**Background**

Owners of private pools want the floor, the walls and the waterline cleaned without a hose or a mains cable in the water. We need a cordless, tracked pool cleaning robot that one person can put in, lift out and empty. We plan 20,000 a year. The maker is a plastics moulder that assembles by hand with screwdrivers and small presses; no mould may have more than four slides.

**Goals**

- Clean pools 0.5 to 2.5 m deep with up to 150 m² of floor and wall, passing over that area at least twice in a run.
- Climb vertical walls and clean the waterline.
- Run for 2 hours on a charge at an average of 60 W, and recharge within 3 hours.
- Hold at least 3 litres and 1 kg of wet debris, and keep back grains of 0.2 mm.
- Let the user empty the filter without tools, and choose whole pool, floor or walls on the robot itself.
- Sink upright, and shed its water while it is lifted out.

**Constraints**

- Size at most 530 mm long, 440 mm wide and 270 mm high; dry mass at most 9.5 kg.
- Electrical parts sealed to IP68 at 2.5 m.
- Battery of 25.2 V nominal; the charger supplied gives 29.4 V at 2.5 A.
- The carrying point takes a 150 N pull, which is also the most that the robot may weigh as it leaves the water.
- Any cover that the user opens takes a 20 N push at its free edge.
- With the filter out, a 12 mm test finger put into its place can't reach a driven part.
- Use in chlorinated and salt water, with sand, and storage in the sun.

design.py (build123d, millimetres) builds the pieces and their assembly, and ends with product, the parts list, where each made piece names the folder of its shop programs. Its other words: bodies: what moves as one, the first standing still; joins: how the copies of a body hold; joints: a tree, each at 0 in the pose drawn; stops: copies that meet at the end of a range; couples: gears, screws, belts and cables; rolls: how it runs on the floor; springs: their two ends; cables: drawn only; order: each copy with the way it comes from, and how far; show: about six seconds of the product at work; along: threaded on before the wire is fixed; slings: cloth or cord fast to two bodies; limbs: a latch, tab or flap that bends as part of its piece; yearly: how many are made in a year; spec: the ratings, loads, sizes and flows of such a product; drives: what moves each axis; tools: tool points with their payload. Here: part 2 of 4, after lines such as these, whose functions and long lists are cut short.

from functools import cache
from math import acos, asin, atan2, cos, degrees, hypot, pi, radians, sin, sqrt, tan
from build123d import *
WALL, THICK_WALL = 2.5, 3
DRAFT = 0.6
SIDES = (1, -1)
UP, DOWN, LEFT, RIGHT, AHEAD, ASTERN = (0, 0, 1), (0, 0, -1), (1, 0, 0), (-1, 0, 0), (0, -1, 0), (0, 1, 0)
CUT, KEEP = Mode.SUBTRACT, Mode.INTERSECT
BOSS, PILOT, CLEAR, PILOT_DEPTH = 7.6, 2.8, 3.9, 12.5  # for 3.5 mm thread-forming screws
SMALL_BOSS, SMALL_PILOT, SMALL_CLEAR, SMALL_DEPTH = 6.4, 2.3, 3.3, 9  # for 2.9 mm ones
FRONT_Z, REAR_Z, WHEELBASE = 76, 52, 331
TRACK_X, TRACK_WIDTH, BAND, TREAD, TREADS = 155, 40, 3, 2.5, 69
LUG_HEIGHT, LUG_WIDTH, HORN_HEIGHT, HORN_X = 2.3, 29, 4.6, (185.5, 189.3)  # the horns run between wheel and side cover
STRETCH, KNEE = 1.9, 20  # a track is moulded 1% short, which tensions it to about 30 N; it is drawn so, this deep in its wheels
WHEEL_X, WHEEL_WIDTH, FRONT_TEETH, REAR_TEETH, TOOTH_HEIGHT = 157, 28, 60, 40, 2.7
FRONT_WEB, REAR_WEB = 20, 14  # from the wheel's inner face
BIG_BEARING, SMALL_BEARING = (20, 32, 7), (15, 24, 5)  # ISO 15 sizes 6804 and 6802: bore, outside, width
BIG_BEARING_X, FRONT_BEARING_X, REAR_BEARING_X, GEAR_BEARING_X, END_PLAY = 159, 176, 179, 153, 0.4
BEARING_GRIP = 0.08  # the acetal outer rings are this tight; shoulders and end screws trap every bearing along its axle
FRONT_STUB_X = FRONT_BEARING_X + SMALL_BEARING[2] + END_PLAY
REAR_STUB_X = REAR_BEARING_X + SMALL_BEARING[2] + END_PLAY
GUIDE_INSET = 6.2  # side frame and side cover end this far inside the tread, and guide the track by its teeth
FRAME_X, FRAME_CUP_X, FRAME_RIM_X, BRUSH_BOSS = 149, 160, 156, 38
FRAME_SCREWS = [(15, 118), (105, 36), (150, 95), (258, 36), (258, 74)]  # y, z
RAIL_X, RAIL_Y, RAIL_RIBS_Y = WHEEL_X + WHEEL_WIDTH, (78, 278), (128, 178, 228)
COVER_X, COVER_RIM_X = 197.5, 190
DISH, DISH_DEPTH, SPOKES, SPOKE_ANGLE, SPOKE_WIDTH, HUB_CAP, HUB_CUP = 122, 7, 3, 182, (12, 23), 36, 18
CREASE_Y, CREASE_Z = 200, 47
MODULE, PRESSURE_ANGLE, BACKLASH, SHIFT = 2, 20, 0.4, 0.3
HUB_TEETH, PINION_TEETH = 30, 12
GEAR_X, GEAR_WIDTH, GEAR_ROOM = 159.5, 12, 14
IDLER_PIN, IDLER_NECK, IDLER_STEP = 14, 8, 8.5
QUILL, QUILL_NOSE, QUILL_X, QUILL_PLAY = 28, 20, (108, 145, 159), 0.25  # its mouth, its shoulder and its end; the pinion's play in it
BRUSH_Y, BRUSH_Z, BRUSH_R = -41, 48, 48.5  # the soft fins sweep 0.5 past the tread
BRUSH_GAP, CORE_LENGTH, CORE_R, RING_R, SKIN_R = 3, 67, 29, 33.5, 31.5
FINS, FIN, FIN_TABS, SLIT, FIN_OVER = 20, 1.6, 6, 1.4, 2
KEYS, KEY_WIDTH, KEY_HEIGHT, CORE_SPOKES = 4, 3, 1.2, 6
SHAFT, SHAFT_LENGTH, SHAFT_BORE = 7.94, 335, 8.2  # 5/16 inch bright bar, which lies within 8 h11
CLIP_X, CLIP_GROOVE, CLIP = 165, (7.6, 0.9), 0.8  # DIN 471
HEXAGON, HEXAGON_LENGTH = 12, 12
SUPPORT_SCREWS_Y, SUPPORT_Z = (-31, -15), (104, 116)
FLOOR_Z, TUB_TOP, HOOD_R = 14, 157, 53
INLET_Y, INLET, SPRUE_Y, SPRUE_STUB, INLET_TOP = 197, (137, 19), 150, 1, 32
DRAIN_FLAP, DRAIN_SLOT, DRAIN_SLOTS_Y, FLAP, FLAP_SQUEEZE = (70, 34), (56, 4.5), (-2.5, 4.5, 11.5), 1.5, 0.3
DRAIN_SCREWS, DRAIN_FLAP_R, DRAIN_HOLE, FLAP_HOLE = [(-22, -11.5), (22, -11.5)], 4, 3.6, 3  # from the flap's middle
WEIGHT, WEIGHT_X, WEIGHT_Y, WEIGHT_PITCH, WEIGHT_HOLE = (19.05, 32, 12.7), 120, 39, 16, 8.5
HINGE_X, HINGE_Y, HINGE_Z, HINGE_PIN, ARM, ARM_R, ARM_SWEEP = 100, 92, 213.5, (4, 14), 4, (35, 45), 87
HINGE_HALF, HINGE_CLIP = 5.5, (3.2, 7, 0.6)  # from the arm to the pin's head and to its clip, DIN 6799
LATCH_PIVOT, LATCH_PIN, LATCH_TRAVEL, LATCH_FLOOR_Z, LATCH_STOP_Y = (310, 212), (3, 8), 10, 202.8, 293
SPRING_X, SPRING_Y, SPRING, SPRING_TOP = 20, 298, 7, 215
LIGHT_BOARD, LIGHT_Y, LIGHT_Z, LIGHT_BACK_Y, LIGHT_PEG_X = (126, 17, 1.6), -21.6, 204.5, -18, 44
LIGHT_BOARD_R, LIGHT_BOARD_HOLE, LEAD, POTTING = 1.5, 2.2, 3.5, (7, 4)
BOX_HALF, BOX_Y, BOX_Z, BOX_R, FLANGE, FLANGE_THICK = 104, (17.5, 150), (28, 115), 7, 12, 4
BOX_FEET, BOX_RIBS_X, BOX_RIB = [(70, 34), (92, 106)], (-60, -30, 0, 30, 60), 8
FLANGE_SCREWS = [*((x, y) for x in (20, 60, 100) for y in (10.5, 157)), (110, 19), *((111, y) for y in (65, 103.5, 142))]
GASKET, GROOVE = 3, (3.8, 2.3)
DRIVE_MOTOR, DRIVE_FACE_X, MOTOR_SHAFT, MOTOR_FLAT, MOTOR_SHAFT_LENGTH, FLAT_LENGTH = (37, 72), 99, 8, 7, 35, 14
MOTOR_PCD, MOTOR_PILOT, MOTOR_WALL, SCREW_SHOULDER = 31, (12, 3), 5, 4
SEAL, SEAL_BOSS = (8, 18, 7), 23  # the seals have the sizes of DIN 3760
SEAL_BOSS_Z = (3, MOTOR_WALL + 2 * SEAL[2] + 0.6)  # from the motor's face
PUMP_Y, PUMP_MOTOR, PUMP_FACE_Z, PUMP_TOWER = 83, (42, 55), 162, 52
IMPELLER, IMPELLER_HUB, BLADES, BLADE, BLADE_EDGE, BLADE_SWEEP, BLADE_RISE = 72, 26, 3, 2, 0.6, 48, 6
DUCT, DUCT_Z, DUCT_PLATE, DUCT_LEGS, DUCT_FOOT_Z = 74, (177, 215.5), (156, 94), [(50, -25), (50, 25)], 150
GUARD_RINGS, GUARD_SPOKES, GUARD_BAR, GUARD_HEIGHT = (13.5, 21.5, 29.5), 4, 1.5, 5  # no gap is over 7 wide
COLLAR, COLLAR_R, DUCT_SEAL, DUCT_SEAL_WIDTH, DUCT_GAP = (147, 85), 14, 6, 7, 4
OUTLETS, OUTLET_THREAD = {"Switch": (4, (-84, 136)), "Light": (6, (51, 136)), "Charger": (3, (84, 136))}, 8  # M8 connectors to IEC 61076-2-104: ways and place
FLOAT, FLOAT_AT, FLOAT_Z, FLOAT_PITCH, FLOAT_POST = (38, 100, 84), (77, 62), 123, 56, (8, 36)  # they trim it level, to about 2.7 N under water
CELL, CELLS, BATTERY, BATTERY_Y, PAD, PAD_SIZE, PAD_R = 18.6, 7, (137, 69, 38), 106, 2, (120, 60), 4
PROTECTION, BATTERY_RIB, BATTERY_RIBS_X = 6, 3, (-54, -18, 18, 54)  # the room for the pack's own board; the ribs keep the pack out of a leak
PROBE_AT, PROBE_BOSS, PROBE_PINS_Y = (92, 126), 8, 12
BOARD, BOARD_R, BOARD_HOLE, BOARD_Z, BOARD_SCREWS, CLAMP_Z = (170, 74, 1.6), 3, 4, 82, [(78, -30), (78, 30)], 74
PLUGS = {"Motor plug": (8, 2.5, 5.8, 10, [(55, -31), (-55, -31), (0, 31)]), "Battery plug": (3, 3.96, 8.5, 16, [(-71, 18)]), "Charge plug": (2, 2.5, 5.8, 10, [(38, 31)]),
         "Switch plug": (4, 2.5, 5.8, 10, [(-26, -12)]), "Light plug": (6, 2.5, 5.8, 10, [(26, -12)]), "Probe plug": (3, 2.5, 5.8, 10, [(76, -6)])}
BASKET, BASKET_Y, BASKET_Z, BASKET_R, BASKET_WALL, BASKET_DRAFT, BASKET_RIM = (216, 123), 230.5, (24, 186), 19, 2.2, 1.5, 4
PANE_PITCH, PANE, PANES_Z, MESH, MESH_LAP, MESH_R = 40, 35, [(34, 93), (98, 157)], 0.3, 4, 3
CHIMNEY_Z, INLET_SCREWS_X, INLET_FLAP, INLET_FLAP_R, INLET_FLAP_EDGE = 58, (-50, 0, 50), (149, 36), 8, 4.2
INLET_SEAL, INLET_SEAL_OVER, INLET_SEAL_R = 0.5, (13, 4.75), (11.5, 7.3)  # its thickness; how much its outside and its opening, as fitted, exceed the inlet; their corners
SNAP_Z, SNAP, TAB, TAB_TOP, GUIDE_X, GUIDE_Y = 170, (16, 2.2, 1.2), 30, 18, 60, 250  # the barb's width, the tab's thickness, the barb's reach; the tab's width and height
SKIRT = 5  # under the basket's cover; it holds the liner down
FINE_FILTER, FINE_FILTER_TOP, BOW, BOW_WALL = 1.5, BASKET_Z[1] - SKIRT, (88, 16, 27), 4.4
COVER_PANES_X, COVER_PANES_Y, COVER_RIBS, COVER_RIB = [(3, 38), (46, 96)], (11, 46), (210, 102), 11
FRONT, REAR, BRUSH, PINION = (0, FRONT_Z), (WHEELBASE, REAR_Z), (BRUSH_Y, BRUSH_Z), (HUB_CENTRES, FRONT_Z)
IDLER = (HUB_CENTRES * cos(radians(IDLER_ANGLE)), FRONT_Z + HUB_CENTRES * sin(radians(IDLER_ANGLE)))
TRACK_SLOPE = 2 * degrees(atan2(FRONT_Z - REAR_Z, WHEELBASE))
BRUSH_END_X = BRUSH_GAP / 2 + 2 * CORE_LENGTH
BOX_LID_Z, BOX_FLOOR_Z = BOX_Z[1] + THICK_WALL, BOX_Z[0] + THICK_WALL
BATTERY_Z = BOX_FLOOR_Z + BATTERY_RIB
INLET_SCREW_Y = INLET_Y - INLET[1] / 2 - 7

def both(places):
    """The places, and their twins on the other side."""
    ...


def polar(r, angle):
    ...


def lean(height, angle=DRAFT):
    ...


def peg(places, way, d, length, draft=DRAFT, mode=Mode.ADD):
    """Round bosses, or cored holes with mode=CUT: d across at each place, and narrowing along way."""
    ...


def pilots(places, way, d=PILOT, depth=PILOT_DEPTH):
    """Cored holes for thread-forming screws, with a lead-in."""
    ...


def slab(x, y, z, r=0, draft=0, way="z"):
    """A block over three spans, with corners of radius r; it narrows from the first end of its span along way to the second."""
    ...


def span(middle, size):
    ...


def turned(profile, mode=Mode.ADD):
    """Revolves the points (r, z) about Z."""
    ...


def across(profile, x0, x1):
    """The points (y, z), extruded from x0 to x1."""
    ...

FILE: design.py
# ================================================================ tracks, wheels and side covers
def oval(inset):
    """The outline of the track, inset from the tips of its tread, in y and z."""
    with BuildSketch() as outline:
        with BuildLine():
            a = CenterArc(FRONT, FRONT_Z - inset, 90 - TRACK_SLOPE, 180 + TRACK_SLOPE)
            b = CenterArc(REAR, REAR_Z - inset, -90, 180 - TRACK_SLOPE)
            Line(a @ 1, b @ 0)
            Line(b @ 1, a @ 0)
        make_face()
    return outline.sketch


def loop(inset):
    """The outline of the track as it is moulded: its runs lie where they do on the robot."""
    with BuildSketch() as outline:
        with BuildLine():
            arcs = []
            for at, r, first, last in ((FRONT, FRONT_Z, 90 - TRACK_SLOPE, 270), (REAR, REAR_Z, -90, 90 - TRACK_SLOPE)):
                turn = degrees(acos(1 - STRETCH / (r - KNEE)))
                knee = lambda angle: Vector(at) + Vector(polar(r - KNEE, angle))
                arcs += [CenterArc(knee(first), KNEE - inset, first, turn), CenterArc(at, r - STRETCH - inset, first + turn, last - first - 2 * turn), CenterArc(knee(last), KNEE - inset, last - turn, turn)]
            for a, b in zip(arcs, arcs[1:] + arcs[:1]):
                Line(a @ 1, b @ 0)
        make_face()
    return outline.sketch


def track_places(count):
    """Even steps along the middle of the band, from the line through the axles; each place has its Y outward."""
    path = loop(TREAD + BAND / 2).wire()
    first = path.param_at_point(Vector(FRONT) - Vector(polar(FRONT_Z - STRETCH - TREAD - BAND / 2, -TRACK_SLOPE / 2)))
    places = []
    for k in range(count):
        u = (first + k / count) % 1
        point, way = path @ u, path % u
        inward = (Vector(WHEELBASE / 2, REAR_Z) - point).dot(Vector(-way.Y, way.X)) > 0
        places.append(Location(point, degrees(atan2(way.Y, way.X)) + 180 * inward))
    return places


def make_track():
    """A ribbed band with teeth inside, and a row of guide horns along its outer edge."""
    out = BAND / 2
    with BuildPart() as track:
        with BuildSketch(Plane.YZ):
            add(loop(TREAD))
            add(loop(TREAD + BAND), mode=CUT)
        extrude(amount=TRACK_WIDTH)
        with BuildSketch(Plane.YZ.offset(0.6)), Locations(*track_places(TREADS)):
            Polygon((-3.4, 0), (3.4, 0), (3.1, out + 1.1), (1.6, out + 1.1), (1.2, out + TREAD), (-1.2, out + TREAD), (-1.6, out + 1.1), (-3.1, out + 1.1), align=None)
        extrude(amount=TRACK_WIDTH - 1.2)
        with BuildSketch(Plane.YZ.offset(HORN_X[0] - LUG_WIDTH - TRACK_X)), Locations(*track_places(2 * TREADS)):
            Polygon((-2.1, 0), (-1.1, -out - LUG_HEIGHT), (1.1, -out - LUG_HEIGHT), (2.1, 0), align=None)
        extrude(amount=LUG_WIDTH)
        with BuildSketch(Plane.YZ.offset(HORN_X[0] - TRACK_X)), Locations(*track_places(2 * TREADS)):
            Polygon((-2.8, 0), (-1.4, -out - HORN_HEIGHT), (1.4, -out - HORN_HEIGHT), (2.8, 0), align=None)
        extrude(amount=HORN_X[1] - HORN_X[0])
    return track.part


def wheel_rim(r, teeth, web):
    """A toothed rim with its web; both draw away from the middle of the web."""
    root, middle = r - TOOTH_HEIGHT, web + THICK_WALL / 2
    with BuildPart() as rim:
        for z in (0, middle, WHEEL_WIDTH):
            thin = lean(z - middle)
            flank = [(root - thin, 2 - thin), (r - thin, 1.3 - thin)]
            corners = [(radius, way * half) for way in (-1, 1) for radius, half in flank[::-way]]
            with BuildSketch(Plane.XY.offset(z)):
                Polygon(*[polar(radius, (k + 0.5) * 360 / teeth + degrees(asin(half / radius))) for k in range(teeth) for radius, half in corners], align=None)
        loft(ruled=True)
        peg([(0, 0, 0)], UP, 2 * (root - 2.3), web, mode=CUT)
        peg([(0, 0, WHEEL_WIDTH)], DOWN, 2 * (root - 2.3), WHEEL_WIDTH - web - THICK_WALL, mode=CUT)
    return rim.part


def bearing_hub(small_x, web):
    """A hub with the seat of a big bearing inside and of a small one outside, each against a shoulder."""
    big, a, a_end = (BIG_BEARING[1] - BEARING_GRIP) / 2, BIG_BEARING_X - WHEEL_X, BIG_BEARING_X - WHEEL_X + BIG_BEARING[2]
    small, b, b_end = (SMALL_BEARING[1] - BEARING_GRIP) / 2, small_x - WHEEL_X, small_x - WHEEL_X + SMALL_BEARING[2]
    turned([(0, a), (big + 2.2, a), (big + 2.5, web + THICK_WALL / 2), (big + 2.3, b_end), (0, b_end)])
    turned([(0, a), (big + 0.4, a), (big, a + 0.4), (big, a_end), (big - 1.2, a_end), (big - 1.35, b - 2.2), (small - 1.3, b - 2.2), (small - 1.3, b), (small, b), (small, b_end - 0.4), (small + 0.4, b_end), (0, b_end)], CUT)
    turned([(small + 2.2, b), (big + 0.2, b), (big + 0.3, b_end), (small + 2.1, b_end)], CUT)


def spokes(count, r0, r1, z0, z1, start=0):
    with PolarLocations(0, count, start):
        add(slab((r0, r1), (-1.1, 1.1), (z0, z1), 0, DRAFT))


def teeth(count, shift, z0, z1):
    """Involute teeth, widest at z0, with draft toward z1; one points along +X."""
    angle, pitch = radians(PRESSURE_ANGLE), MODULE * count / 2
    base = pitch * cos(angle)
    involute = lambda a: tan(a) - a
    with BuildPart() as gear:
        for z, thin in ((z0, 0), (z1, lean(z1 - z0, 0.55))):
            root, tip = pitch - (1.25 - shift) * MODULE - thin, pitch + (1 + shift) * MODULE - 0.1 - thin
            width = MODULE * (pi / 2 + 2 * shift * tan(angle)) - BACKLASH / 2 + 0.1 - 2 * thin
            half = lambda r: degrees(width / 2 / pitch + involute(angle) - involute(acos(min(base / r, 1))))
            low = max(base, root + 0.5)
            radii = (low, (2 * low + tip) / 3, tip)
            with BuildSketch(Plane.XY.offset(z)):
                with BuildLine():
                    for k in range(count):
                        at, foot = k * 360 / count, half(low) + degrees(0.25 / root)
                        rise, fall = ([polar(r, at + way * half(r)) for r in radii] for way in (-1, 1))
                        Line(polar(root, at - foot), rise[0])
                        ThreePointArc(*rise)
                        Line(rise[2], fall[2])
                        ThreePointArc(*fall[::-1])
                        Polyline(fall[0], polar(root, at + foot), polar(root, at + 360 / count - foot))
                make_face()
        loft(ruled=True)
    return gear.part


def make_front_wheel():
    """Toothed rim, windowed web and hub gear in one; Z points outward."""
    windows, gear_bore = 5, 48
    with BuildPart() as wheel:
        add(wheel_rim(FRONT_Z - TREAD - BAND, FRONT_TEETH, FRONT_WEB))
        add(teeth(HUB_TEETH, -SHIFT, FRONT_WEB, GEAR_X - WHEEL_X))
        peg([(0, 0, 0)], UP, gear_bore + 0.8, FRONT_WEB, mode=CUT)
        spokes(windows, 17, gear_bore / 2 + 1, FRONT_WEB, 8, 36)
        bearing_hub(FRONT_BEARING_X, FRONT_WEB)
        with BuildSketch(Plane.XY.offset(FRONT_WEB)) as panes:
            Circle(58)
            Circle(40, mode=CUT)
            with PolarLocations(49, windows, 36):
                Rectangle(30, 22, mode=CUT)
            fillet(panes.vertices(), 4)
        extrude(amount=THICK_WALL, mode=CUT)
    return wheel.part


def make_rear_wheel():
    """A toothed idler."""
    r = REAR_Z - TREAD - BAND
    with BuildPart() as wheel:
        add(wheel_rim(r, REAR_TEETH, REAR_WEB))
        spokes(8, 17, r - 4, REAR_WEB, 6)
        spokes(8, 17, r - 4, REAR_WEB + THICK_WALL, WHEEL_WIDTH - 6)
        bearing_hub(REAR_BEARING_X, REAR_WEB)
    return wheel.part


PINION_SEAT = DRIVE_FACE_X + MOTOR_SHAFT_LENGTH - GEAR_X


def flatted(z0, z1, play=0, mode=Mode.ADD):
    """A motor shaft's end with its flat, or the hole for it, which widens toward its mouth at z0."""
    draft = 0.55 if play else 0
    mouth = play + lean(z1 - z0, draft)
    with BuildSketch(Plane.XY.offset(z0)) as section:
        Circle(MOTOR_SHAFT / 2 + mouth)
        with Locations((MOTOR_FLAT + mouth, 0)):
            Rectangle(MOTOR_SHAFT, MOTOR_SHAFT + 2, mode=CUT)
    extrude(section.sketch, amount=z1 - z0, taper=draft, mode=mode)


def journal_r(x):
    """The radius of the pinion's drafted sleeve, which runs in the quill."""
    return SMALL_BEARING[0] / 2 - lean(GEAR_X - x)


def make_quill():
    """It sits on the motor box's seal boss and ends in the side frame, so the pinion's plain bearing is in line with the motor; Z is the robot's x."""
    mouth, shoulder, end = QUILL_X
    boss, stop = (DRIVE_FACE_X + z for z in SEAL_BOSS_Z)
    seat = lambda x: SEAL_BOSS / 2 - lean(x - boss) - 0.03
    bore = lambda x: journal_r(x) + QUILL_PLAY / 2
    r, nose = QUILL / 2, QUILL_NOSE / 2
    with BuildPart() as quill:
        turned([(seat(mouth) + 0.5, mouth), (r - lean(shoulder - mouth), mouth), (r, shoulder), (nose + lean(end - shoulder), shoulder), (nose, end - 0.6), (nose - 0.6, end),
                (bore(end) + 0.4, end), (bore(end), end - 0.4), (bore(shoulder - WALL), shoulder - WALL), (seat(shoulder) - 0.6, shoulder - WALL), (seat(stop) - 0.6, stop), (seat(stop), stop), (seat(mouth + 0.5), mouth + 0.5)])
    return quill.part


def make_pinion():
    """Its sleeve reaches through the quill onto the motor's shaft."""
    end = PINION_SEAT - FLAT_LENGTH + 1
    with BuildPart() as pinion:
        add(teeth(PINION_TEETH, SHIFT, 0, GEAR_WIDTH))
        turned([(0, 0), (journal_r(GEAR_X), 0), (journal_r(GEAR_X + end), end + 0.5), (journal_r(GEAR_X + end) - 0.5, end), (0, end)])
        flatted(end, PINION_SEAT, 0.02, CUT)
        peg([(0, 0, end)], UP, MOTOR_SHAFT + 1, 0.5, 45, CUT)
        turned([(0, PINION_SEAT), (1.7, PINION_SEAT), (1.7, PINION_SEAT + 3), (4.3, PINION_SEAT + 3), (4.7, 2), (GEAR_ROOM / 2 + 0.4, 2), (GEAR_ROOM / 2 + 0.55, GEAR_WIDTH), (0, GEAR_WIDTH)], CUT)
    return pinion.part


def make_idler():
    with BuildPart() as idler:
        add(teeth(PINION_TEETH, SHIFT, 0, GEAR_WIDTH))
        pin, neck = IDLER_PIN / 2 + 0.12, IDLER_NECK / 2 + 0.3
        turned([(0, 0), (pin + 0.4, 0), (pin + 0.09, 0.4), (pin, IDLER_STEP + 1), (neck, IDLER_STEP + 1), (neck, GEAR_WIDTH), (0, GEAR_WIDTH)], CUT)
    return idler.part


def make_brush_gear():
    """Its hexagon turns the brush core; the guide shaft lies in its bore."""
    collar, floor = BRUSH_END_X + 0.3 - GEAR_X, CLIP_X - GEAR_X - END_PLAY
    end, bore, r, start = collar - HEXAGON_LENGTH, SHAFT_BORE / 2, SMALL_BEARING[0] / 2, GEAR_BEARING_X - GEAR_X
    shoulder = start + SMALL_BEARING[2] + END_PLAY
    with BuildPart() as gear:
        add(teeth(PINION_TEETH, SHIFT, 0, GEAR_WIDTH))
        turned([(0, 0), (8.8, 0), (8.7, shoulder), (r + 0.02, shoulder), (r + 0.02 - lean(shoulder - start), start), (r - 0.2, start - 0.5), (r - 0.2 - lean(collar - start), collar), (0, collar)])
        with BuildSketch(Plane.XY.offset(collar)):
            RegularPolygon(HEXAGON / 2, 6, major_radius=False)
        extrude(amount=-HEXAGON_LENGTH, taper=DRAFT)
        turned([(0, end), (bore + 0.6, end), (bore + lean(end), end + 0.4), (bore, 0), (bore + 0.06, floor), (6, floor), (6.1, 0.8), (GEAR_ROOM / 2 + 0.35, 0.8), (GEAR_ROOM / 2 + 0.5, GEAR_WIDTH), (0, GEAR_WIDTH)], CUT)
    return gear.part


def rail_zone(inset, x0, x1, draft=DRAFT):
    """The room between the wheels, inside the track's teeth."""
    gap = TREAD + BAND + LUG_HEIGHT + 0.4 + inset
    top = lambda y: FRONT_Z + (FRONT_Z - gap - y * sin(radians(TRACK_SLOPE))) / cos(radians(TRACK_SLOPE))
    y0, y1 = RAIL_Y[0] + inset, RAIL_Y[1] - inset
    with BuildPart() as part:
        with BuildSketch(Plane.YZ.offset(x0)) as outline:
            Polygon((y0, gap), (y1, gap), (y1, top(y1)), (y0, top(y0)), align=None)
            fillet(outline.vertices(), 10 - inset)
        extrude(amount=x1 - x0, taper=draft)
    return part.part


def frame_hollows(give=0, mode=CUT):
    """What is cored out of the side frame from the tub's side: screw cups, stubs and the idler's pin."""
    x = FRAME_X - 1
    peg([(x, y, z) for y, z in FRAME_SCREWS], LEFT, BOSS + 1.2 + 2 * give, FRAME_CUP_X - x + give, mode=mode)
    for at, end in ((FRONT, FRONT_STUB_X), (REAR, REAR_STUB_X)):
        peg([(x, *at)], LEFT, 15.4 + 2 * give, BIG_BEARING_X + BIG_BEARING[2] - WALL - x + give, mode=mode)
        peg([(x, *at)], LEFT, 11.2 + 2 * give, end - WALL - x + give, mode=mode)
    peg([(x, *IDLER)], LEFT, 10 + 2 * give, GEAR_X - x + give, mode=mode)


def seat(bearing, start):
    """The points (r, z) of a moulded seat for a bearing's bore; it has the bore's size in its middle."""
    bore, _, width = bearing
    return [(bore / 2 + lean(width, 0.55) / 2, start), (bore / 2 - lean(width, 0.55) / 2, start + width)]


def stub(small_x):
    """A stepped stub axle for a wheel's two bearings; Z is the robot's x."""
    big_end, end = BIG_BEARING_X + BIG_BEARING[2], small_x + SMALL_BEARING[2] + END_PLAY
    with BuildPart() as part:
        turned([(0, FRAME_X + 2), (11.6, FRAME_X + 2), (11.5, BIG_BEARING_X), *seat(BIG_BEARING, BIG_BEARING_X), (9.5, big_end + 0.5), (8.6, big_end + 0.5), (8.45, small_x - 0.5),
                (7.6, small_x - 0.5), *seat(SMALL_BEARING, small_x), (7.2, end), (0, end)])
    return part.part


def side_frame():
    face = FRAME_X + THICK_WALL
    pin_end = GEAR_X + GEAR_WIDTH + 0.3
    seat_end = GEAR_BEARING_X + SMALL_BEARING[2]
    with BuildPart() as frame:
        extrude(Plane.YZ.offset(FRAME_X) * oval(GUIDE_INSET + 3), amount=1.5)
        extrude(Plane.YZ.offset(FRAME_X + 1.5) * oval(GUIDE_INSET), amount=FRAME_RIM_X - FRAME_X - 1.5, taper=1)
        extrude(Plane.YZ.offset(FRAME_RIM_X) * oval(GUIDE_INSET + WALL), amount=face - FRAME_RIM_X, taper=1, mode=CUT)
        peg([(FRAME_X + 1, *BRUSH)], RIGHT, BRUSH_BOSS - 4, FRAME_X + 1 - BRUSH_END_X - 2, 2)
        peg([(BRUSH_END_X + 2, *BRUSH)], LEFT, BRUSH_BOSS - 9, FRAME_X - BRUSH_END_X - 2, 1, CUT)
        # rails under the track's runs, ribs, cups, bearing seats and stubs
        add(rail_zone(0, face, RAIL_X) - rail_zone(2, RAIL_X, face))
        with BuildPart():
            add([slab((face, face + 14), span(y, 2.2), (0, 150), 0, DRAFT, "x") for y in RAIL_RIBS_Y])
            add(rail_zone(1.2, face, RAIL_X), mode=KEEP)
        peg([(face, y, z) for y, z in FRAME_SCREWS], LEFT, BOSS + 6, FRAME_CUP_X + WALL - face)
        peg([(face, *BRUSH)], LEFT, SMALL_BEARING[1] + 5, seat_end - face)
        peg([(face, *PINION)], LEFT, QUILL_NOSE + 5, seat_end - face)
        add([Plane.YZ * Pos(*at) * stub(x) for at, x in ((FRONT, FRONT_BEARING_X), (REAR, REAR_BEARING_X))])
        peg([(face, *IDLER)], LEFT, IDLER_PIN + 3, GEAR_X - 0.2 - face)
        peg([(GEAR_X - 0.2, *IDLER)], LEFT, IDLER_PIN, IDLER_STEP + 0.7)
        peg([(GEAR_X + IDLER_STEP, *IDLER)], LEFT, IDLER_NECK, pin_end - GEAR_X - IDLER_STEP)
        frame_hollows()
        peg([(GEAR_X - 1, *IDLER)], LEFT, 10 - 2 * lean(GEAR_X - FRAME_X), IDLER_STEP - 1, mode=CUT)
        peg([(FRONT_STUB_X - WALL, *FRONT)], RIGHT, BOSS - 0.6, 11)
        peg([(GEAR_X + IDLER_STEP - 1, *IDLER)], RIGHT, BOSS - 0.6, 6)
        pilots([(FRONT_STUB_X, *FRONT)], RIGHT)
        pilots([(pin_end, *IDLER)], RIGHT, depth=9.3)
        peg([(FRAME_CUP_X, y, z) for y, z in FRAME_SCREWS] + [(REAR_STUB_X - WALL, *REAR)], LEFT, CLEAR, WALL, 0, CUT)
        peg([(seat_end, *BRUSH)], RIGHT, SMALL_BEARING[1] - BEARING_GRIP, SMALL_BEARING[2], 0, CUT)
        peg([(seat_end, *BRUSH)], RIGHT, SMALL_BEARING[1] + 0.8, 0.4, 45, CUT)
        peg([(GEAR_BEARING_X, *BRUSH)], RIGHT, SMALL_BEARING[1] - 2.6, GEAR_BEARING_X - FRAME_X, 1, CUT)
        peg([(FRAME_X, *PINION)], LEFT, QUILL_NOSE + 2 * lean(QUILL_X[2] - FRAME_X) + 0.12, seat_end - FRAME_X, mode=CUT)
        peg([(FRAME_X, *PINION)], LEFT, QUILL_NOSE + 1.8, 0.8, 45, CUT)
    return frame.part


def make_left_side_frame():
    return side_frame()


def make_right_side_frame():
    return mirror(side_frame(), Plane.YZ)


def dish(depth=0):
    """The sunk disc of the side cover with its three spokes and its hub; depth moves it into the wall. Z points outward from the cover's face."""
    floor, hub = -DISH_DEPTH - depth, -3 - depth
    with BuildPart() as recess:
        turned([(0, floor), (DISH / 2 - 6 + depth / 2, floor), (DISH / 2 + 1 + depth / 2, 1.2 - depth), (DISH / 2 + 1 + depth / 2, 4), (0, 4)])
        with BuildSketch(Plane.XY.offset(floor - 1)), PolarLocations(0, SPOKES, SPOKE_ANGLE):
            Polygon(*[(r, way * (width - depth) / 2) for way in SIDES for r, width in list(zip((12, DISH / 2 + 12), SPOKE_WIDTH))[::-way]], align=None)
        extrude(amount=DISH_DEPTH - 1, dir=UP, taper=36, mode=CUT)
        peg([(0, 0, floor - 1)], UP, HUB_CAP + 14 - depth, hub - floor + 2.4, 36, CUT)
        cup = FRONT_STUB_X + WALL - COVER_X - depth
        turned([(0, cup), (HUB_CUP / 2 + depth, cup), (HUB_CUP / 2 + 0.1 + depth, hub - 0.6), (HUB_CAP / 2 + 0.25 + depth * 0.6, hub - 0.6), (HUB_CAP / 2 + 0.3 + depth * 0.6, 2), (0, 2)])
    return Plane.YZ.offset(COVER_X) * Pos(*FRONT) * recess.part


def cover_body(depth=0):
    with BuildPart() as part:
        extrude(Plane.YZ.offset(COVER_RIM_X) * oval(GUIDE_INSET + depth), amount=COVER_X - COVER_RIM_X - depth, taper=2)
        fillet(part.faces().sort_by(Axis.X)[-1].edges(), 3.5 - depth)
    return part.part


def side_cover():
    inner = COVER_X - WALL
    with BuildPart() as cover:
        add(cover_body())
        add(cover_body(WALL), mode=CUT)
        add(dish(WALL) - slab((inner + 0.5, 210), (-80, 80), (0, 150)))
        add(dish(), mode=CUT)
        # the shallow facet over the rear half
        with BuildSketch(Plane.XY.offset(CREASE_Z)):
            Polygon((COVER_X, CREASE_Y), (COVER_X + 2, CREASE_Y), (COVER_X + 2, 390), (COVER_X - 0.9, 390), align=None)
        extrude(amount=80, dir=UP, mode=CUT)
        # rib inside the frame's rails, and the rear boss with the ring that keeps the bearing on
        add(rail_zone(2.8, inner, RAIL_X - 3) - rail_zone(4.4, RAIL_X - 3, inner))
        peg([(inner, *REAR)], RIGHT, SMALL_BEARING[0] + 2.8, inner - REAR_STUB_X)
        peg([(REAR_STUB_X, *REAR)], LEFT, SMALL_BEARING[0] - 0.4, inner - REAR_STUB_X, mode=CUT)
        peg([(inner, *REAR)], RIGHT, BOSS - 0.6, inner - REAR_STUB_X)
        pilots([(REAR_STUB_X, *REAR)], LEFT, depth=11.2)
        add(Plane.YZ.offset(FRONT_STUB_X) * Pos(*FRONT) * ring(SMALL_BEARING[0] + 2.6, SMALL_BEARING[1] + 2, 0.7), mode=CUT)
        peg([(FRONT_STUB_X, *FRONT)], LEFT, CLEAR, WALL, 0, CUT)
    return cover.part


def make_left_side_cover():
    return side_cover()


def make_right_side_cover():
    return mirror(side_cover(), Plane.YZ)


def make_hub_cap():
    """A hard rubber plug with a low cone, and a pry notch at each spoke; its ring grips the cover's cup."""
    r = HUB_CAP / 2
    with BuildPart() as cap:
        turned([(0, 0), (r, 0), (r - 0.1, 1.4), (r - 0.7, 2), (0, 3)])
        turned([(HUB_CUP / 2 - 1.5, 0), (HUB_CUP / 2 + 0.1, 0), (HUB_CUP / 2 + 0.05, -3.2), (HUB_CUP / 2 + 0.35, -3.8), (HUB_CUP / 2 + 0.3, -4.6), (HUB_CUP / 2 - 0.3, -6), (HUB_CUP / 2 - 1.4, -6)])
        with BuildSketch(), PolarLocations(r, SPOKES):
            Circle(2.2)
        extrude(amount=3, mode=CUT)
    return cap.part


# ================================================================ brush
def make_brush_core():
    """Half a core with its end ring; two lie back to back in each skin. Windows in its web let the air out and the water in."""
    web, bore = 8, SHAFT_BORE / 2
    with BuildPart() as core:
        tip = CORE_R - lean(CORE_LENGTH - WALL, 0.55)
        turned([(CORE_R - 2, 0), (RING_R, 0), (RING_R, WALL), (CORE_R, WALL), (tip, CORE_LENGTH), (tip - 1.5, CORE_LENGTH), (CORE_R - 2.7, web + WALL),
                (9, web + WALL), (8.9, 15.5), (6.5, 15.5), (6.3, 30), (bore + 0.2, 30), (bore, HEXAGON_LENGTH + 1), (0, HEXAGON_LENGTH + 1), (0, 0), (8.9, 0), (9, web), (CORE_R - 2.2, web)])
        with BuildSketch(Plane.XY.offset(web)) as panes:
            Circle(CORE_R - 2.7)
            Circle(11, mode=CUT)
            with PolarLocations(CORE_R / 2, CORE_SPOKES):
                Rectangle(CORE_R, 6, mode=CUT)
            fillet(panes.vertices(), 1.5)
        extrude(amount=WALL, mode=CUT)
        spokes(CORE_SPOKES, 8, CORE_R - 1.5, web, 1.5)
        with PolarLocations(0, KEYS):
            add(slab((CORE_R - 1.6, CORE_R + KEY_HEIGHT), span(0, KEY_WIDTH), (WALL, 40), 0, DRAFT))
        with BuildSketch():
            RegularPolygon(HEXAGON / 2 + 0.2, 6, major_radius=False)
        extrude(amount=HEXAGON_LENGTH + 1, taper=DRAFT, mode=CUT)
    return core.part


def make_brush_skin():
    length, over = 2 * (CORE_LENGTH - WALL), FIN_OVER
    tab = (length + 2 * over + SLIT) / FIN_TABS
    with BuildPart() as fin:
        with BuildSketch(Plane.XZ):
            Polygon((SKIN_R - 1, 0), (RING_R + 0.8, 0), (RING_R + 0.8, -over), (BRUSH_R, -over), (BRUSH_R, length + over), (RING_R + 0.8, length + over), (RING_R + 0.8, length), (SKIN_R - 1, length), align=None)
            with Locations((BRUSH_R, length / 2)), GridLocations(0, tab, 1, FIN_TABS - 1):
                Rectangle(2 * (BRUSH_R - SKIN_R - 3), SLIT, mode=CUT)
        extrude(amount=FIN / 2, both=True)
    with BuildPart() as skin:
        with BuildSketch():
            Circle(SKIN_R)
            Circle(CORE_R - 0.4, mode=CUT)
            with PolarLocations(CORE_R, KEYS, 180 / FINS):
                Rectangle(2 * KEY_HEIGHT, KEY_WIDTH, mode=CUT)
        extrude(amount=length)
        with PolarLocations(0, FINS):
            add(fin.part)
    return skin.part


SHAFT_CHAMFER = 0.5


def make_guide_shaft():
    """A circlip at each end keeps the brush gears on."""
    with BuildPart() as shaft:
        Cylinder(SHAFT / 2, SHAFT_LENGTH)
        chamfer(shaft.edges().filter_by(GeomType.CIRCLE), SHAFT_CHAMFER)
        with Locations((0, 0, CLIP_X), (0, 0, -CLIP_X - CLIP_GROOVE[1])):
            add(ring(CLIP_GROOVE[0], SHAFT + 1, CLIP_GROOVE[1]), mode=CUT)
    return shaft.part


def make_shaft_support():
    """A thin blade between the brush halves, hung from the tub; the shaft slides out of it when a half is changed."""
    (y0, y1), (low, high) = SUPPORT_SCREWS_Y, SUPPORT_Z
    half = BRUSH_GAP / 2 - 0.3
    with BuildPart() as support:
        with BuildSketch(Plane.YZ):
            with Locations(BRUSH):
                Circle(10)
            Polygon((BRUSH_Y - 9, BRUSH_Z + 3), (BRUSH_Y + 9, BRUSH_Z - 3), (y1 + 2, low - 4), (y1, high), (y0, high), (y0 - 3, low - 4), align=None)
        extrude(amount=half, both=True)
        peg([(0, y, low) for y in SUPPORT_SCREWS_Y], UP, BOSS - 0.4, high - low, 0)
        for side in SIDES:
            peg([(0, *BRUSH)], (side, 0, 0), HEXAGON - 0.4, 3.2, 1)
        peg([(-4, *BRUSH)], LEFT, SHAFT_BORE, 8, 0, CUT)
        pilots([(0, y, high) for y in SUPPORT_SCREWS_Y], DOWN, depth=10.7)
    return support.part


# ================================================================ motor block
def box_outline(grow, z0, z1, draft=0, r=None):
    return slab(span(0, 2 * (BOX_HALF + grow)), (BOX_Y[0] - grow, BOX_Y[1] + grow), (z0, z1), r or BOX_R + grow, draft)


def motor_screws():
    return [polar(MOTOR_PCD / 2, angle) for angle in (90, 210, 330)]


def shaft_exit():
    """What is cored where a motor's shaft leaves the block: pilot, seat of two lip seals, and screw holes. The motor's face is at z = 0."""
    outside = SEAL[1]
    seat, end = MOTOR_WALL, SEAL_BOSS_Z[1]
    with BuildPart() as holes:
        turned([(0, -1), (MOTOR_PILOT[0] / 2 + 0.05, -1), (MOTOR_PILOT[0] / 2 + 0.1, seat), (outside / 2, seat), (outside / 2, end - 0.6), (outside / 2 + 0.3, end), (0, end)])
        peg([(*at, -1) for at in motor_screws()], UP, SCREW_SHOULDER + 0.1, seat + 1, 0)
    return holes.part


def drive_plane(side):
    """On the face of a drive motor, with Z along its shaft."""
    return Plane((side * DRIVE_FACE_X, *PINION), (0, side, 0), (side, 0, 0))


PUMP_PLANE = Plane((0, PUMP_Y, PUMP_FACE_Z))


def motor_land(side, dy, dz):
    """A rib on which a drive motor's face bears at one screw; it is straight only behind the motor."""
    floor, y = BOX_Z[0] + THICK_WALL, PINION[0] + dy
    low, high = PINION[1] - sqrt((DRIVE_MOTOR[0] / 2) ** 2 - max(abs(dy) - 3, 0) ** 2), PINION[1] + dz + 3.5
    with BuildPart() as land:
        with BuildSketch(Plane.XZ.offset(-y)):
            Polygon(*[(side * x, z) for x, z in ((DRIVE_FACE_X, high), (DRIVE_FACE_X, low), (DRIVE_FACE_X - lean(low - floor), floor), (BOX_HALF - 2, floor), (BOX_HALF - 2, high))], align=None)
        extrude(amount=4, both=True)
        add(slab((side * 90, side * 110), span(y, 6.6), (floor, high), 0, DRAFT), mode=KEEP)
    return land.part


def make_motor_box():
    bottom, top = BOX_Z
    floor, posts = bottom + THICK_WALL, [(x, BATTERY_Y + y) for x, y in both(BOARD_SCREWS)]
    with BuildPart() as box:
        add(box_outline(0, top, bottom, DRAFT))
        add(box_outline(FLANGE, top, top - FLANGE_THICK, 1, 14))
        peg([(x, y, top - FLANGE_THICK) for x, y in both(FLANGE_SCREWS)], DOWN, BOSS, 8)
        peg([(x, y, bottom) for x, y in both(BOX_FEET)], DOWN, BOSS + 0.4, bottom - FLOOR_Z - THICK_WALL)
        # ribs that keep the water's pressure off the battery
        add([slab(span(x, 2.2), (BOX_Y[0] + 1.5, BOX_Y[1] - 1.5), (bottom, bottom - BOX_RIB), 0, 1) for x in BOX_RIBS_X])
        add(box_outline(-THICK_WALL, top, floor, DRAFT), mode=CUT)
        # seats for the two drive motors, with the bosses of their seals
        for side in SIDES:
            plane = drive_plane(side)
            add([motor_land(side, *at) for at in motor_screws()])
            peg([plane.from_local_coords((0, 0, SEAL_BOSS_Z[0]))], plane.z_dir, SEAL_BOSS, SEAL_BOSS_Z[1] - SEAL_BOSS_Z[0])
            peg([plane.from_local_coords((*at, 3)) for at in motor_screws()], plane.z_dir, 8.6, MOTOR_WALL - 3)
        add([drive_plane(side) * shaft_exit() for side in SIDES], mode=CUT)
        # cradle of the battery, open at both ends so that a leak runs out to the probe; the probe's boss, and the posts of the clamp
        with BuildPart():
            add(slab(span(0, BATTERY[0] + 4.8), span(BATTERY_Y, BATTERY[1] + 4.8), (floor, BATTERY_Z + 12), 3, DRAFT))
            add([slab(span(0, BATTERY[0] + 1), span(BATTERY_Y, BATTERY[1] + 1), (BATTERY_Z + 12, floor), 1, DRAFT), slab(span(0, 2 * BOX_HALF), span(BATTERY_Y, 12), (BATTERY_Z + 12, floor), 0, 1)], mode=CUT)
        add([slab(span(x, 2), span(BATTERY_Y, BATTERY[1] - 9), (floor, BATTERY_Z), 0, 1) for x in BATTERY_RIBS_X])
        peg([(*PROBE_AT, floor)], UP, SMALL_BOSS + 0.2, PROBE_BOSS)
        pilots([(*PROBE_AT, floor + PROBE_BOSS)], DOWN, SMALL_PILOT, PROBE_BOSS)
        peg([(x, y, floor) for x, y in posts], UP, BOSS + 1.4, CLAMP_Z - floor)
        peg([(x, y, bottom) for x, y in posts], UP, 5, CLAMP_Z - bottom - PILOT_DEPTH - 2.5, mode=CUT)
        pilots([(x, y, CLAMP_Z) for x, y in posts], DOWN)
        pilots([(x, y, FLOOR_Z + THICK_WALL) for x, y in both(BOX_FEET)], UP, depth=11.5)
        pilots([(x, y, top) for x, y in both(FLANGE_SCREWS)], DOWN, depth=12)
        add(box_outline(GROOVE[0] - 1.5, top, top - GROOVE[1]) - box_outline(-1.5, top, top - GROOVE[1]), mode=CUT)
    return box.part

def make_box_gasket():
    """A moulded round cord; the cover squeezes it by a quarter."""
    middle = GROOVE[0] / 2 - 1.5
    with BuildPart() as gasket:
        add(box_outline(middle + GASKET / 2, 0, GASKET) - box_outline(middle - GASKET / 2, 0, GASKET))
        fillet(gasket.edges().filter_by(Plane.XY), GASKET / 2 - 0.1)
    return gasket.part


def tower_room(give=0, mode=CUT):
    peg([(0, PUMP_Y, BOX_Z[1] - 1)], UP, PUMP_TOWER - 2 * THICK_WALL + 2 * give, PUMP_FACE_Z - BOX_Z[1] + 1 + give, 1, mode)


def float_posts():
    return [(side * FLOAT_AT[0], FLOAT_AT[1] + dy) for side in SIDES for dy in (-FLOAT_PITCH / 2, FLOAT_PITCH / 2)]


def duct_legs():
    return [(x, PUMP_Y + y) for x, y in both(DUCT_LEGS)]


def make_box_cover():
    under, top = BOX_Z[1], BOX_LID_Z
    with BuildPart() as cover:
        add(box_outline(FLANGE, under, top, 1, 14))
        # a lip that centres it, and ribs against the water's pressure
        add(box_outline(-THICK_WALL - 0.3, under, under - 3, 3) - box_outline(-THICK_WALL - 2.3, under - 3, under))
        add([slab(span(0, 2 * BOX_HALF), span(y, 2.2), (top, FLOAT_Z), 0, 1) for y in (20, 54, 83, 120, 147)] + [slab(span(x, 2.2), (20, 147), (top, FLOAT_Z), 0, 1) for x in (-66, -36, 36, 66)])
        # tower for the pump motor, with the boss of its seals
        peg([(0, PUMP_Y, top)], UP, PUMP_TOWER, PUMP_FACE_Z + THICK_WALL - top, 1)
        peg([(0, PUMP_Y, PUMP_FACE_Z)], UP, SEAL_BOSS, SEAL_BOSS_Z[1])
        peg([(x, PUMP_Y + y, PUMP_FACE_Z) for x, y in motor_screws()], UP, 8.6, MOTOR_WALL)
        tower_room()
        add(PUMP_PLANE * shaft_exit(), mode=CUT)
        # posts for duct and floats, cored from the dry side
        peg([(x, y, top) for x, y in duct_legs()], UP, BOSS + 1.2, DUCT_FOOT_Z - top)
        peg([(x, y, top) for x, y in float_posts()], UP, FLOAT_POST[0] + 0.8, FLOAT_POST[1])
        peg([(x, y, under) for x, y in duct_legs()], UP, 4.6, DUCT_FOOT_Z - under - PILOT_DEPTH - 2.5, mode=CUT)
        peg([(x, y, under) for x, y in float_posts()], UP, 4.6, FLOAT_POST[1], mode=CUT)
        pilots([(x, y, DUCT_FOOT_Z) for x, y in duct_legs()], DOWN)
        peg([(x, y, top) for x, y in both(FLANGE_SCREWS)], DOWN, CLEAR, THICK_WALL, 0, CUT)
        peg([(*at, top) for _, at in OUTLETS.values()], DOWN, OUTLET_THREAD + 0.2, THICK_WALL, 0, CUT)
    return cover.part


def make_battery_clamp():
    """Presses the battery down, and carries the main board on four feet."""
    feet = both(BOARD_SCREWS)
    with BuildPart() as clamp:
        add(slab(span(0, BOARD[0]), span(0, BATTERY[1] + 7), (0, WALL), 3, 1))
        add([slab(span(0, BOARD[0] - 8), span(side * (BATTERY[1] / 2 + 2.2), 2.4), (0, -14), 0, 1) for side in SIDES])
        add([slab(span(0, 2 * BOARD_SCREWS[0][0]), span(y, 2), (WALL, WALL + 2), 0, 1) for _, y in BOARD_SCREWS])
        peg([(x, y, WALL) for x, y in feet], UP, BOSS, BOARD_Z - CLAMP_Z - WALL)
        peg([(x, y, BOARD_Z - CLAMP_Z) for x, y in feet], DOWN, CLEAR + 0.2, BOARD_Z - CLAMP_Z, mode=CUT)
        with BuildSketch(), GridLocations(44, 0, 3, 1):
            RectangleRounded(30, 22, 5)
        extrude(amount=WALL, mode=CUT)
    return clamp.part


def make_battery_pad():
    """3 mm foam; the clamp squeezes it to 2."""
    with BuildPart() as pad:
        with BuildSketch():
            RectangleRounded(*PAD_SIZE, PAD_R)
        extrude(amount=PAD + 1)
    return pad.part


def make_main_board():
    with BuildPart() as board:
        with BuildSketch():
            RectangleRounded(*BOARD[:2], BOARD_R)
            with Locations(*both(BOARD_SCREWS)):
                Circle(BOARD_HOLE / 2, mode=CUT)
            ways, pitch, _, _, places = PLUGS["Battery plug"]
            with Locations(*places), GridLocations(pitch, 0, ways, 1):
                Circle(0.85, mode=CUT)
        extrude(amount=BOARD[2])
    return board.part


def make_light_board():
    with BuildPart() as board:
        with BuildSketch():
            RectangleRounded(*LIGHT_BOARD[:2], LIGHT_BOARD_R)
            with Locations(*both([(LIGHT_PEG_X, 0)])):
                Circle(LIGHT_BOARD_HOLE / 2, mode=CUT)
        extrude(amount=LIGHT_BOARD[2])
    return board.part


def wound(section):
    """A solid that follows one blade of the impeller; section gives its points (r, z) for the blade's height and thickness there."""
    with BuildPart() as part:
        for k in range(7):
            share = k / 6 - 0.5
            with BuildSketch(Plane.XZ.rotated((0, 0, BLADE_SWEEP * share))):
                Polygon(*section(9.5 - BLADE_RISE * share, BLADE - (BLADE - BLADE_EDGE) * (2 * share) ** 2), align=None)
        loft()
    return part.part


def blade_section(z, thick):
    """Under the blade the hub draws the other way."""
    r, (low, high) = IMPELLER_HUB / 2, span(z, thick)
    return [(r - 1, 1.3), (r + 0.15, 1.3), (r + 0.15 + lean(low - 1.3, 1), low), (IMPELLER / 2, low), (IMPELLER / 2, high), (r - 1, high)]


def make_impeller():
    """Turning anticlockwise, seen from above, it drives the water up; each blade thins to both its edges."""
    r = IMPELLER_HUB / 2
    with BuildPart() as impeller:
        with PolarLocations(0, BLADES):
            add(wound(blade_section))
        turned([(0, 1), (6.4, 1), (6.6, FLAT_LENGTH), (r - 2.2, FLAT_LENGTH), (r - 2, 1), (r, 1), (r - lean(FLAT_LENGTH + 2, 1), FLAT_LENGTH + 3), (0, FLAT_LENGTH + 3)])
        flatted(1, FLAT_LENGTH, 0.02, CUT)
        peg([(0, 0, FLAT_LENGTH)], UP, 3.4, 3, 0, CUT)
    return impeller.part


def duct_bores(give=0, mode=CUT):
    peg([(x, y, DUCT_Z[1]) for x, y in both(DUCT_LEGS)], DOWN, 9.6 + 2 * give, DUCT_Z[1] - DUCT_FOOT_Z - WALL + give, mode=mode)


def make_duct():
    """A tube round the impeller with a finger guard in its mouth, under a plate that is sealed to the deck's collar; it stands on four hollow legs."""
    (low, high), r = DUCT_Z, DUCT / 2
    throat = low + GUARD_HEIGHT
    with BuildPart() as duct:
        add(slab(span(0, DUCT_PLATE[0]), span(0, DUCT_PLATE[1]), (high, high - WALL), COLLAR_R + 4, 1))
        peg([(0, 0, high)], DOWN, DUCT + 6, high - low)
        peg([(x, y, high) for x, y in both(DUCT_LEGS)], DOWN, 13.6, high - DUCT_FOOT_Z)
        turned([(0, low), (r + 1.2, low), (r - 0.2, throat), (r - 0.2 + lean(high - throat), high), (0, high)], CUT)
        for ring_r in GUARD_RINGS:
            turned([(ring_r + way * half, z) for way in SIDES for half, z in ((GUARD_BAR / 2 - 0.2, low), (GUARD_BAR / 2, throat))[::way]])
        with PolarLocations(0, GUARD_SPOKES, 45):
            add(slab((GUARD_RINGS[0], r + 2), span(0, GUARD_BAR + 0.5), (throat, low), 0, 2))
        duct_bores()
        peg([(x, y, DUCT_FOOT_Z) for x, y in both(DUCT_LEGS)], UP, CLEAR, WALL, 0, CUT)
    return duct.part


def make_duct_seal():
    """6 mm closed-cell foam; the deck's collar squeezes it to 4."""
    with BuildPart() as seal:
        with BuildSketch():
            for way, mode in ((1, Mode.ADD), (-1, CUT)):
                RectangleRounded(COLLAR[0] + way * DUCT_SEAL_WIDTH, COLLAR[1] + way * DUCT_SEAL_WIDTH, COLLAR_R + way * DUCT_SEAL_WIDTH / 2, mode=mode)
        extrude(amount=DUCT_SEAL)
    return seal.part


def make_float():
    """Pushed onto two posts; the duct's plate above it keeps it on them."""
    with BuildPart() as block:
        add(slab(span(0, FLOAT[0]), span(0, FLOAT[1]), (0, FLOAT[2]), 7, 1))
        fillet(block.faces().sort_by(Axis.Z)[-1].edges(), 4)
        peg([(0, dy, 0) for dy in (-FLOAT_PITCH / 2, FLOAT_PITCH / 2)], UP, FLOAT_POST[0] + 0.3, FLOAT_POST[1] - 2, mode=CUT)
    return block.part


def make_trim_weight():
    """A length of 3/4 x 1/2 inch stainless flat bar."""
    with BuildPart() as weight:
        Box(*WEIGHT, align=(Align.CENTER, Align.CENTER, Align.MIN))
        with Locations(Plane.XY.offset(WEIGHT[2])), GridLocations(0, WEIGHT_PITCH, 1, 2):
            Hole(WEIGHT_HOLE / 2)
    return weight.part


# ================================================================ basket and flaps
def basket_body(inset=0):
    low, high = BASKET_Z
    return slab(span(0, BASKET[0] - 2 * inset), span(BASKET_Y, BASKET[1] - 2 * inset), (high, low + inset), BASKET_R - inset, BASKET_DRAFT)


def basket_wall(way, half):
    """The place of a mesh, flush with the inside of one of the basket's leaning walls, with Z inward."""
    z = (PANES_Z[0][0] + PANES_Z[1][1]) / 2
    way = Vector(way)
    point = Vector(0, BASKET_Y, z) + way * (half - BASKET_WALL - lean(BASKET_Z[1] - z, BASKET_DRAFT))
    return Location(Plane(point, (way.Y, -way.X, 0), -way + Vector(0, 0, lean(1, BASKET_DRAFT)))) * Pos(0, 0, -MESH)


LONG_WALLS, SHORT_WALLS = [basket_wall(way, BASKET[1] / 2) for way in (AHEAD, ASTERN)], [basket_wall(way, BASKET[0] / 2) for way in (LEFT, RIGHT)]
RIM_X, SNAP_DROP = BASKET[0] / 2 + BASKET_RIM, SNAP_Z - BASKET_Z[1] - 0.2


def chimney(grow=0, top=CHIMNEY_Z):
    """The inside of the basket's inlet, which fits over the tub's."""
    return slab(span(0, INLET[0] + 5.4 + 2 * grow), span(INLET_Y, INLET[1] + 5.4 + 2 * grow), (BASKET_Z[0], top), 7.7 + grow, 1)


def make_basket():
    """A frame that is moulded onto its four meshes."""
    low, high = BASKET_Z
    with BuildPart() as basket:
        add(basket_body())
        add(slab(span(0, BASKET[0] + 2 * BASKET_RIM), span(BASKET_Y, BASKET[1] + 2 * BASKET_RIM), (high, high - WALL), BASKET_R + BASKET_RIM))
        add(basket_body(BASKET_WALL), mode=CUT)
        add([slab(span(PANE_PITCH * (k - 1.5), PANE), span(BASKET_Y, BASKET[1] + 4), z, 3, 0, "y") for k in range(4) for z in PANES_Z], mode=CUT)
        add([slab(span(0, BASKET[0] + 4), span(BASKET_Y + PANE_PITCH * (k - 0.5), PANE), z, 3, 0, "x") for k in range(2) for z in PANES_Z], mode=CUT)
        add([wall * mesh_panel(*panes(count), 1) for walls, count in ((LONG_WALLS, 4), (SHORT_WALLS, 2)) for wall in walls], mode=CUT)
        # at each end a notch in the rim, over the bar that the cover's hook catches
        add([slab((side * BASKET[0] / 2, side * (RIM_X + 1)), span(BASKET_Y, SNAP[0] + 2), (high - WALL, high)) for side in SIDES], mode=CUT)
        add([slab((side * (BASKET[0] / 2 - 1.5), side * RIM_X), span(BASKET_Y, SNAP[0] + 6), (SNAP_Z, SNAP_Z + WALL)) for side in SIDES])
        # inlet, with a lead-in and three cored bosses for its flap
        add(chimney(2))
        peg([(x, INLET_SCREW_Y, low + 1) for x in INLET_SCREWS_X], UP, SMALL_BOSS + 0.6, CHIMNEY_Z - low - 1)
        peg([(x, INLET_SCREW_Y, low) for x in INLET_SCREWS_X], UP, 4, CHIMNEY_Z - low - SMALL_DEPTH - 2, mode=CUT)
        pilots([(x, INLET_SCREW_Y, CHIMNEY_Z) for x in INLET_SCREWS_X], DOWN, SMALL_PILOT, SMALL_DEPTH)
        add(chimney(), mode=CUT)
        add(slab(span(0, INLET[0] + 7.4), span(INLET_Y, INLET[1] + 7.4), (low, low + 2.2), 8.7, 27), mode=CUT)
    return basket.part


def bow(inset):
    return slab(span(0, BOW[0] - 2 * inset), span(0, BOW[1]), (0, BOW[2] - inset), 0, 3)


def make_basket_cover():
    """Its bow carries the basket by two hooks; a finger presses in the pad over each, which rocks the hook out. It fits either way round."""
    width, thick, barb = SNAP
    inner, edge, depth = RIM_X + 0.5, BASKET[0] / 2, SNAP_DROP
    hook = [(inner, 1), (inner - 0.2, depth), (RIM_X - barb, depth), (RIM_X - barb, depth - 0.7), (inner + 0.2, depth - 4), (inner + thick - 0.3, depth - 4), (inner + thick, 0), (inner + thick, 1)]
    with BuildPart() as cover:
        add(slab(span(0, 2 * RIM_X), span(0, BASKET[1] + 2 * BASKET_RIM), (0, BASKET_WALL), BASKET_R + BASKET_RIM))
        skirt = lambda inset, z: slab(span(0, BASKET[0] - 2 * inset), span(0, BASKET[1] - 2 * inset), z, BASKET_R - inset, 2)
        add(skirt(BASKET_WALL + 0.3, (0, -SKIRT)) - skirt(BASKET_WALL + 1.8, (-SKIRT, 0)))
        # ribs that take the bow's pull to the hooks
        add(slab(*[span(0, size) for size in COVER_RIBS], (BASKET_WALL, COVER_RIB), 12, 1) - slab(*[span(0, size - 3.6) for size in COVER_RIBS], (COVER_RIB, BASKET_WALL), 10.2, 1))
        with PolarLocations(0, 2):
            add(slab(span(BOW[0] / 2 - 2, 2), span(0, COVER_RIBS[1] - 2), (BASKET_WALL, COVER_RIB), 0, 1))
            add(slab((BOW[0] / 2 - 2, COVER_RIBS[0] / 2 - 1), span(0, 2), (BASKET_WALL, COVER_RIB), 0, 1))
        add(bow(0))
        # each tab rocks on two short straps
        with PolarLocations(0, 2, 90):
            add(slab(span(0, TAB + 4), (edge, inner), (0, BASKET_WALL)), mode=CUT)
            add([slab((side * (width + 1) / 2, side * (TAB / 2 - 0.1)), (edge, inner + 1), (0, BASKET_WALL)) for side in SIDES])
            add([slab(span(0, TAB), (inner, inner + thick), (0, TAB_TOP), 0, DRAFT), across(hook, -width / 2, width / 2)])
        add([slab([side * x for x in pane], [way * y for y in COVER_PANES_Y], (0, BASKET_WALL), 3) for side in SIDES for way in SIDES for pane in COVER_PANES_X], mode=CUT)
        add(bow(BOW_WALL), mode=CUT)
    return cover.part


def panes(count):
    """The width and the height that two rows of panes take."""
    return (count - 1) * PANE_PITCH + PANE, PANES_Z[1][1] - PANES_Z[0][0]


def mesh_panel(width, height, thick=MESH):
    """Bought 180 micrometre monofilament mesh that the water passes; its weave isn't drawn."""
    with BuildPart() as panel:
        with BuildSketch():
            RectangleRounded(width + 2 * MESH_LAP, height + 2 * MESH_LAP, MESH_R)
        extrude(amount=thick)
    return panel.part


def make_long_mesh():
    return mesh_panel(*panes(4))


def make_short_mesh():
    return mesh_panel(*panes(2))


def make_cover_mesh():
    return mesh_panel(2 * COVER_PANES_X[-1][1], 2 * COVER_PANES_Y[1])


def make_inlet_flap():
    """The pump lifts it; it falls shut and keeps the dirt in. Its screws lie on y = 0."""
    with BuildPart() as flap:
        with BuildSketch():
            with Locations((0, INLET_FLAP[1] / 2 - INLET_FLAP_EDGE)):
                RectangleRounded(*INLET_FLAP, INLET_FLAP_R)
            with Locations(*[(x, 0) for x in INLET_SCREWS_X]):
                Circle(FLAP_HOLE / 2, mode=CUT)
        extrude(amount=FLAP)
    return flap.part


def make_inlet_seal():
    """Welded under the basket. As fitted; it is cut with an opening of 140.4 x 22.4, 0.6 too small all round, so its lip bends up against the tub's inlet."""
    with BuildPart() as seal:
        with BuildSketch():
            for over, r, mode in zip(INLET_SEAL_OVER, INLET_SEAL_R, (Mode.ADD, CUT)):
                RectangleRounded(INLET[0] + over, INLET[1] + over, r, mode=mode)
        extrude(amount=INLET_SEAL)
    return seal.part


def make_drain_flap():
    """Suction holds it shut; it lets the water out when the robot is lifted."""
    with BuildPart() as flap:
        with BuildSketch():
            RectangleRounded(*DRAIN_FLAP, DRAIN_FLAP_R)
            with Locations(*DRAIN_SCREWS):
                Circle(DRAIN_HOLE / 2, mode=CUT)
        extrude(amount=FLAP)
    return flap.part


# ================================================================ bought parts
def ring(bore, outside, width):
    with BuildPart() as part:
        turned([(bore / 2, 0), (outside / 2, 0), (outside / 2, width), (bore / 2, width)])
    return part.part


def pan_screw(d, length, head, height, tip, point):
    with BuildPart() as screw:
        turned([(0, -length), (tip / 2, -length), (d / 2, point - length), (d / 2, 0), (head / 2, 0), (head / 2, height * 0.5), (head * 0.32, height), (0, height)])
        with Locations((0, 0, height)):
            Box(head * 0.5, head * 0.13, height, mode=CUT)
            Box(head * 0.13, head * 0.5, height, mode=CUT)
    return screw.part


def make_screw():
    return pan_screw(3.5, 13, 6.6, 2.9, 0.7, 2.8)


def make_long_screw():
    return pan_screw(3.5, 19, 6.6, 2.9, 0.7, 2.8)


def make_small_screw():
    return pan_screw(2.9, 9.5, 5.5, 2.4, 0.6, 2.3)


def make_motor_screw():
    return pan_screw(3, 10, 5.6, 2.4, 2.3, 0.4)


WASHER_SCREW, FACE_THREAD = 8.5, 4.5  # the length under the washer; the thread below the shoulder


def make_washer_screw():
    """Its captive washer is drawn as one with it."""
    with BuildPart() as screw:
        with Locations((0, 0, 1)):
            add(pan_screw(3.5, WASHER_SCREW + 1, 6.6, 2.9, 0.7, 2.8))
        peg([(0, 0, 0)], UP, 11, 1, 0)
    return screw.part


def make_face_screw():
    """Its shoulder bottoms on the motor, so no preload passes through the plastic; its captive bonded seal is drawn as one with it."""
    tip = -MOTOR_WALL - FACE_THREAD
    with BuildPart() as screw:
        turned([(0, tip), (1.15, tip), (1.5, tip + 0.4), (1.5, -MOTOR_WALL), (SCREW_SHOULDER / 2, -MOTOR_WALL), (SCREW_SHOULDER / 2, 0), (3.5, 0), (3.5, 2.4), (3.1, 2.8), (0, 2.8)])
        with Locations((0, 0, 2.8)):
            Box(8, 0.8, 1.8, mode=CUT)
    return screw.part


def make_circlip():
    r = CLIP_GROOVE[0] / 2
    with BuildPart() as clip:
        with BuildSketch():
            Circle(r + 1.5)
            with Locations(*[polar(r + 1.6, way * 22) for way in SIDES]):
                Circle(1.55)
                Circle(0.6, mode=CUT)
            Circle(r, mode=CUT)
            with Locations((r + 1, 0)):
                Rectangle(5, 0.8, mode=CUT)
        extrude(amount=CLIP)
    return clip.part


def make_hinge_clip():
    groove, outside, thick = HINGE_CLIP
    with BuildPart() as clip:
        add(ring(groove, outside, thick))
        add(slab((0, outside), span(0, groove - 0.5), (0, thick)), mode=CUT)
    return clip.part


def make_hinge_pin():
    """A headed pin, loose in lugs and arm."""
    (d, length), (groove, _, thick), start = HINGE_PIN, HINGE_CLIP, -2 * HINGE_HALF
    with BuildPart() as pin:
        turned([(0, -length), (d / 2 - 0.4, -length), (d / 2, 0.4 - length), (d / 2, 0), (3, 0), (3, 1), (0, 1)])
        with Locations((0, 0, start - thick - 0.04)):
            add(ring(groove, d + 1, thick + 0.04), mode=CUT)
    return pin.part


def make_latch_pin():
    """A grooved pin; its three ridges, 0.25 over size, aren't drawn."""
    d, length = LATCH_PIN
    with BuildPart() as pin:
        Cylinder(d / 2, length, align=(Align.CENTER, Align.CENTER, Align.MIN))
        chamfer(pin.edges().filter_by(GeomType.CIRCLE), d / 10)
    return pin.part


SPRING_WIRE, SPRING_COILS, SPRING_FREE = 0.6, 5, 17.5


def make_latch_spring():
    return ring(SPRING - 2 * SPRING_WIRE, SPRING, SPRING_TOP - LATCH_FLOOR_Z)


def bearing_ring(bearing, outer):
    bore, outside, width = bearing
    split = bore + 0.32 * (outside - bore)
    return ring(split + 0.1, outside, width) if outer else ring(bore, split, width)


def make_big_inner_ring():
    return bearing_ring(BIG_BEARING, False)


def make_big_outer_ring():
    return bearing_ring(BIG_BEARING, True)


def make_small_inner_ring():
    return bearing_ring(SMALL_BEARING, False)


def make_small_outer_ring():
    return bearing_ring(SMALL_BEARING, True)


def make_lip_seal():
    """As fitted; free, its ribbed rubber jacket is 0.3 larger and its lip 0.5 smaller. The room between each pair is packed with grease."""
    shaft, outside, width = SEAL
    with BuildPart() as seal:
        turned([(shaft / 2 + 0.4, 0), (outside / 2, 0), (outside / 2, width), (outside / 2 - 1.4, width), (outside / 2 - 1.6, 1.6), (shaft / 2 + 1.8, 1.6), (shaft / 2 + 1.6, width - 1), (shaft / 2, width - 1.6), (shaft / 2, width - 2.4)])
    return seal.part


MOTOR_THREAD_DEPTH, SHAFT_INSIDE = 8, 12
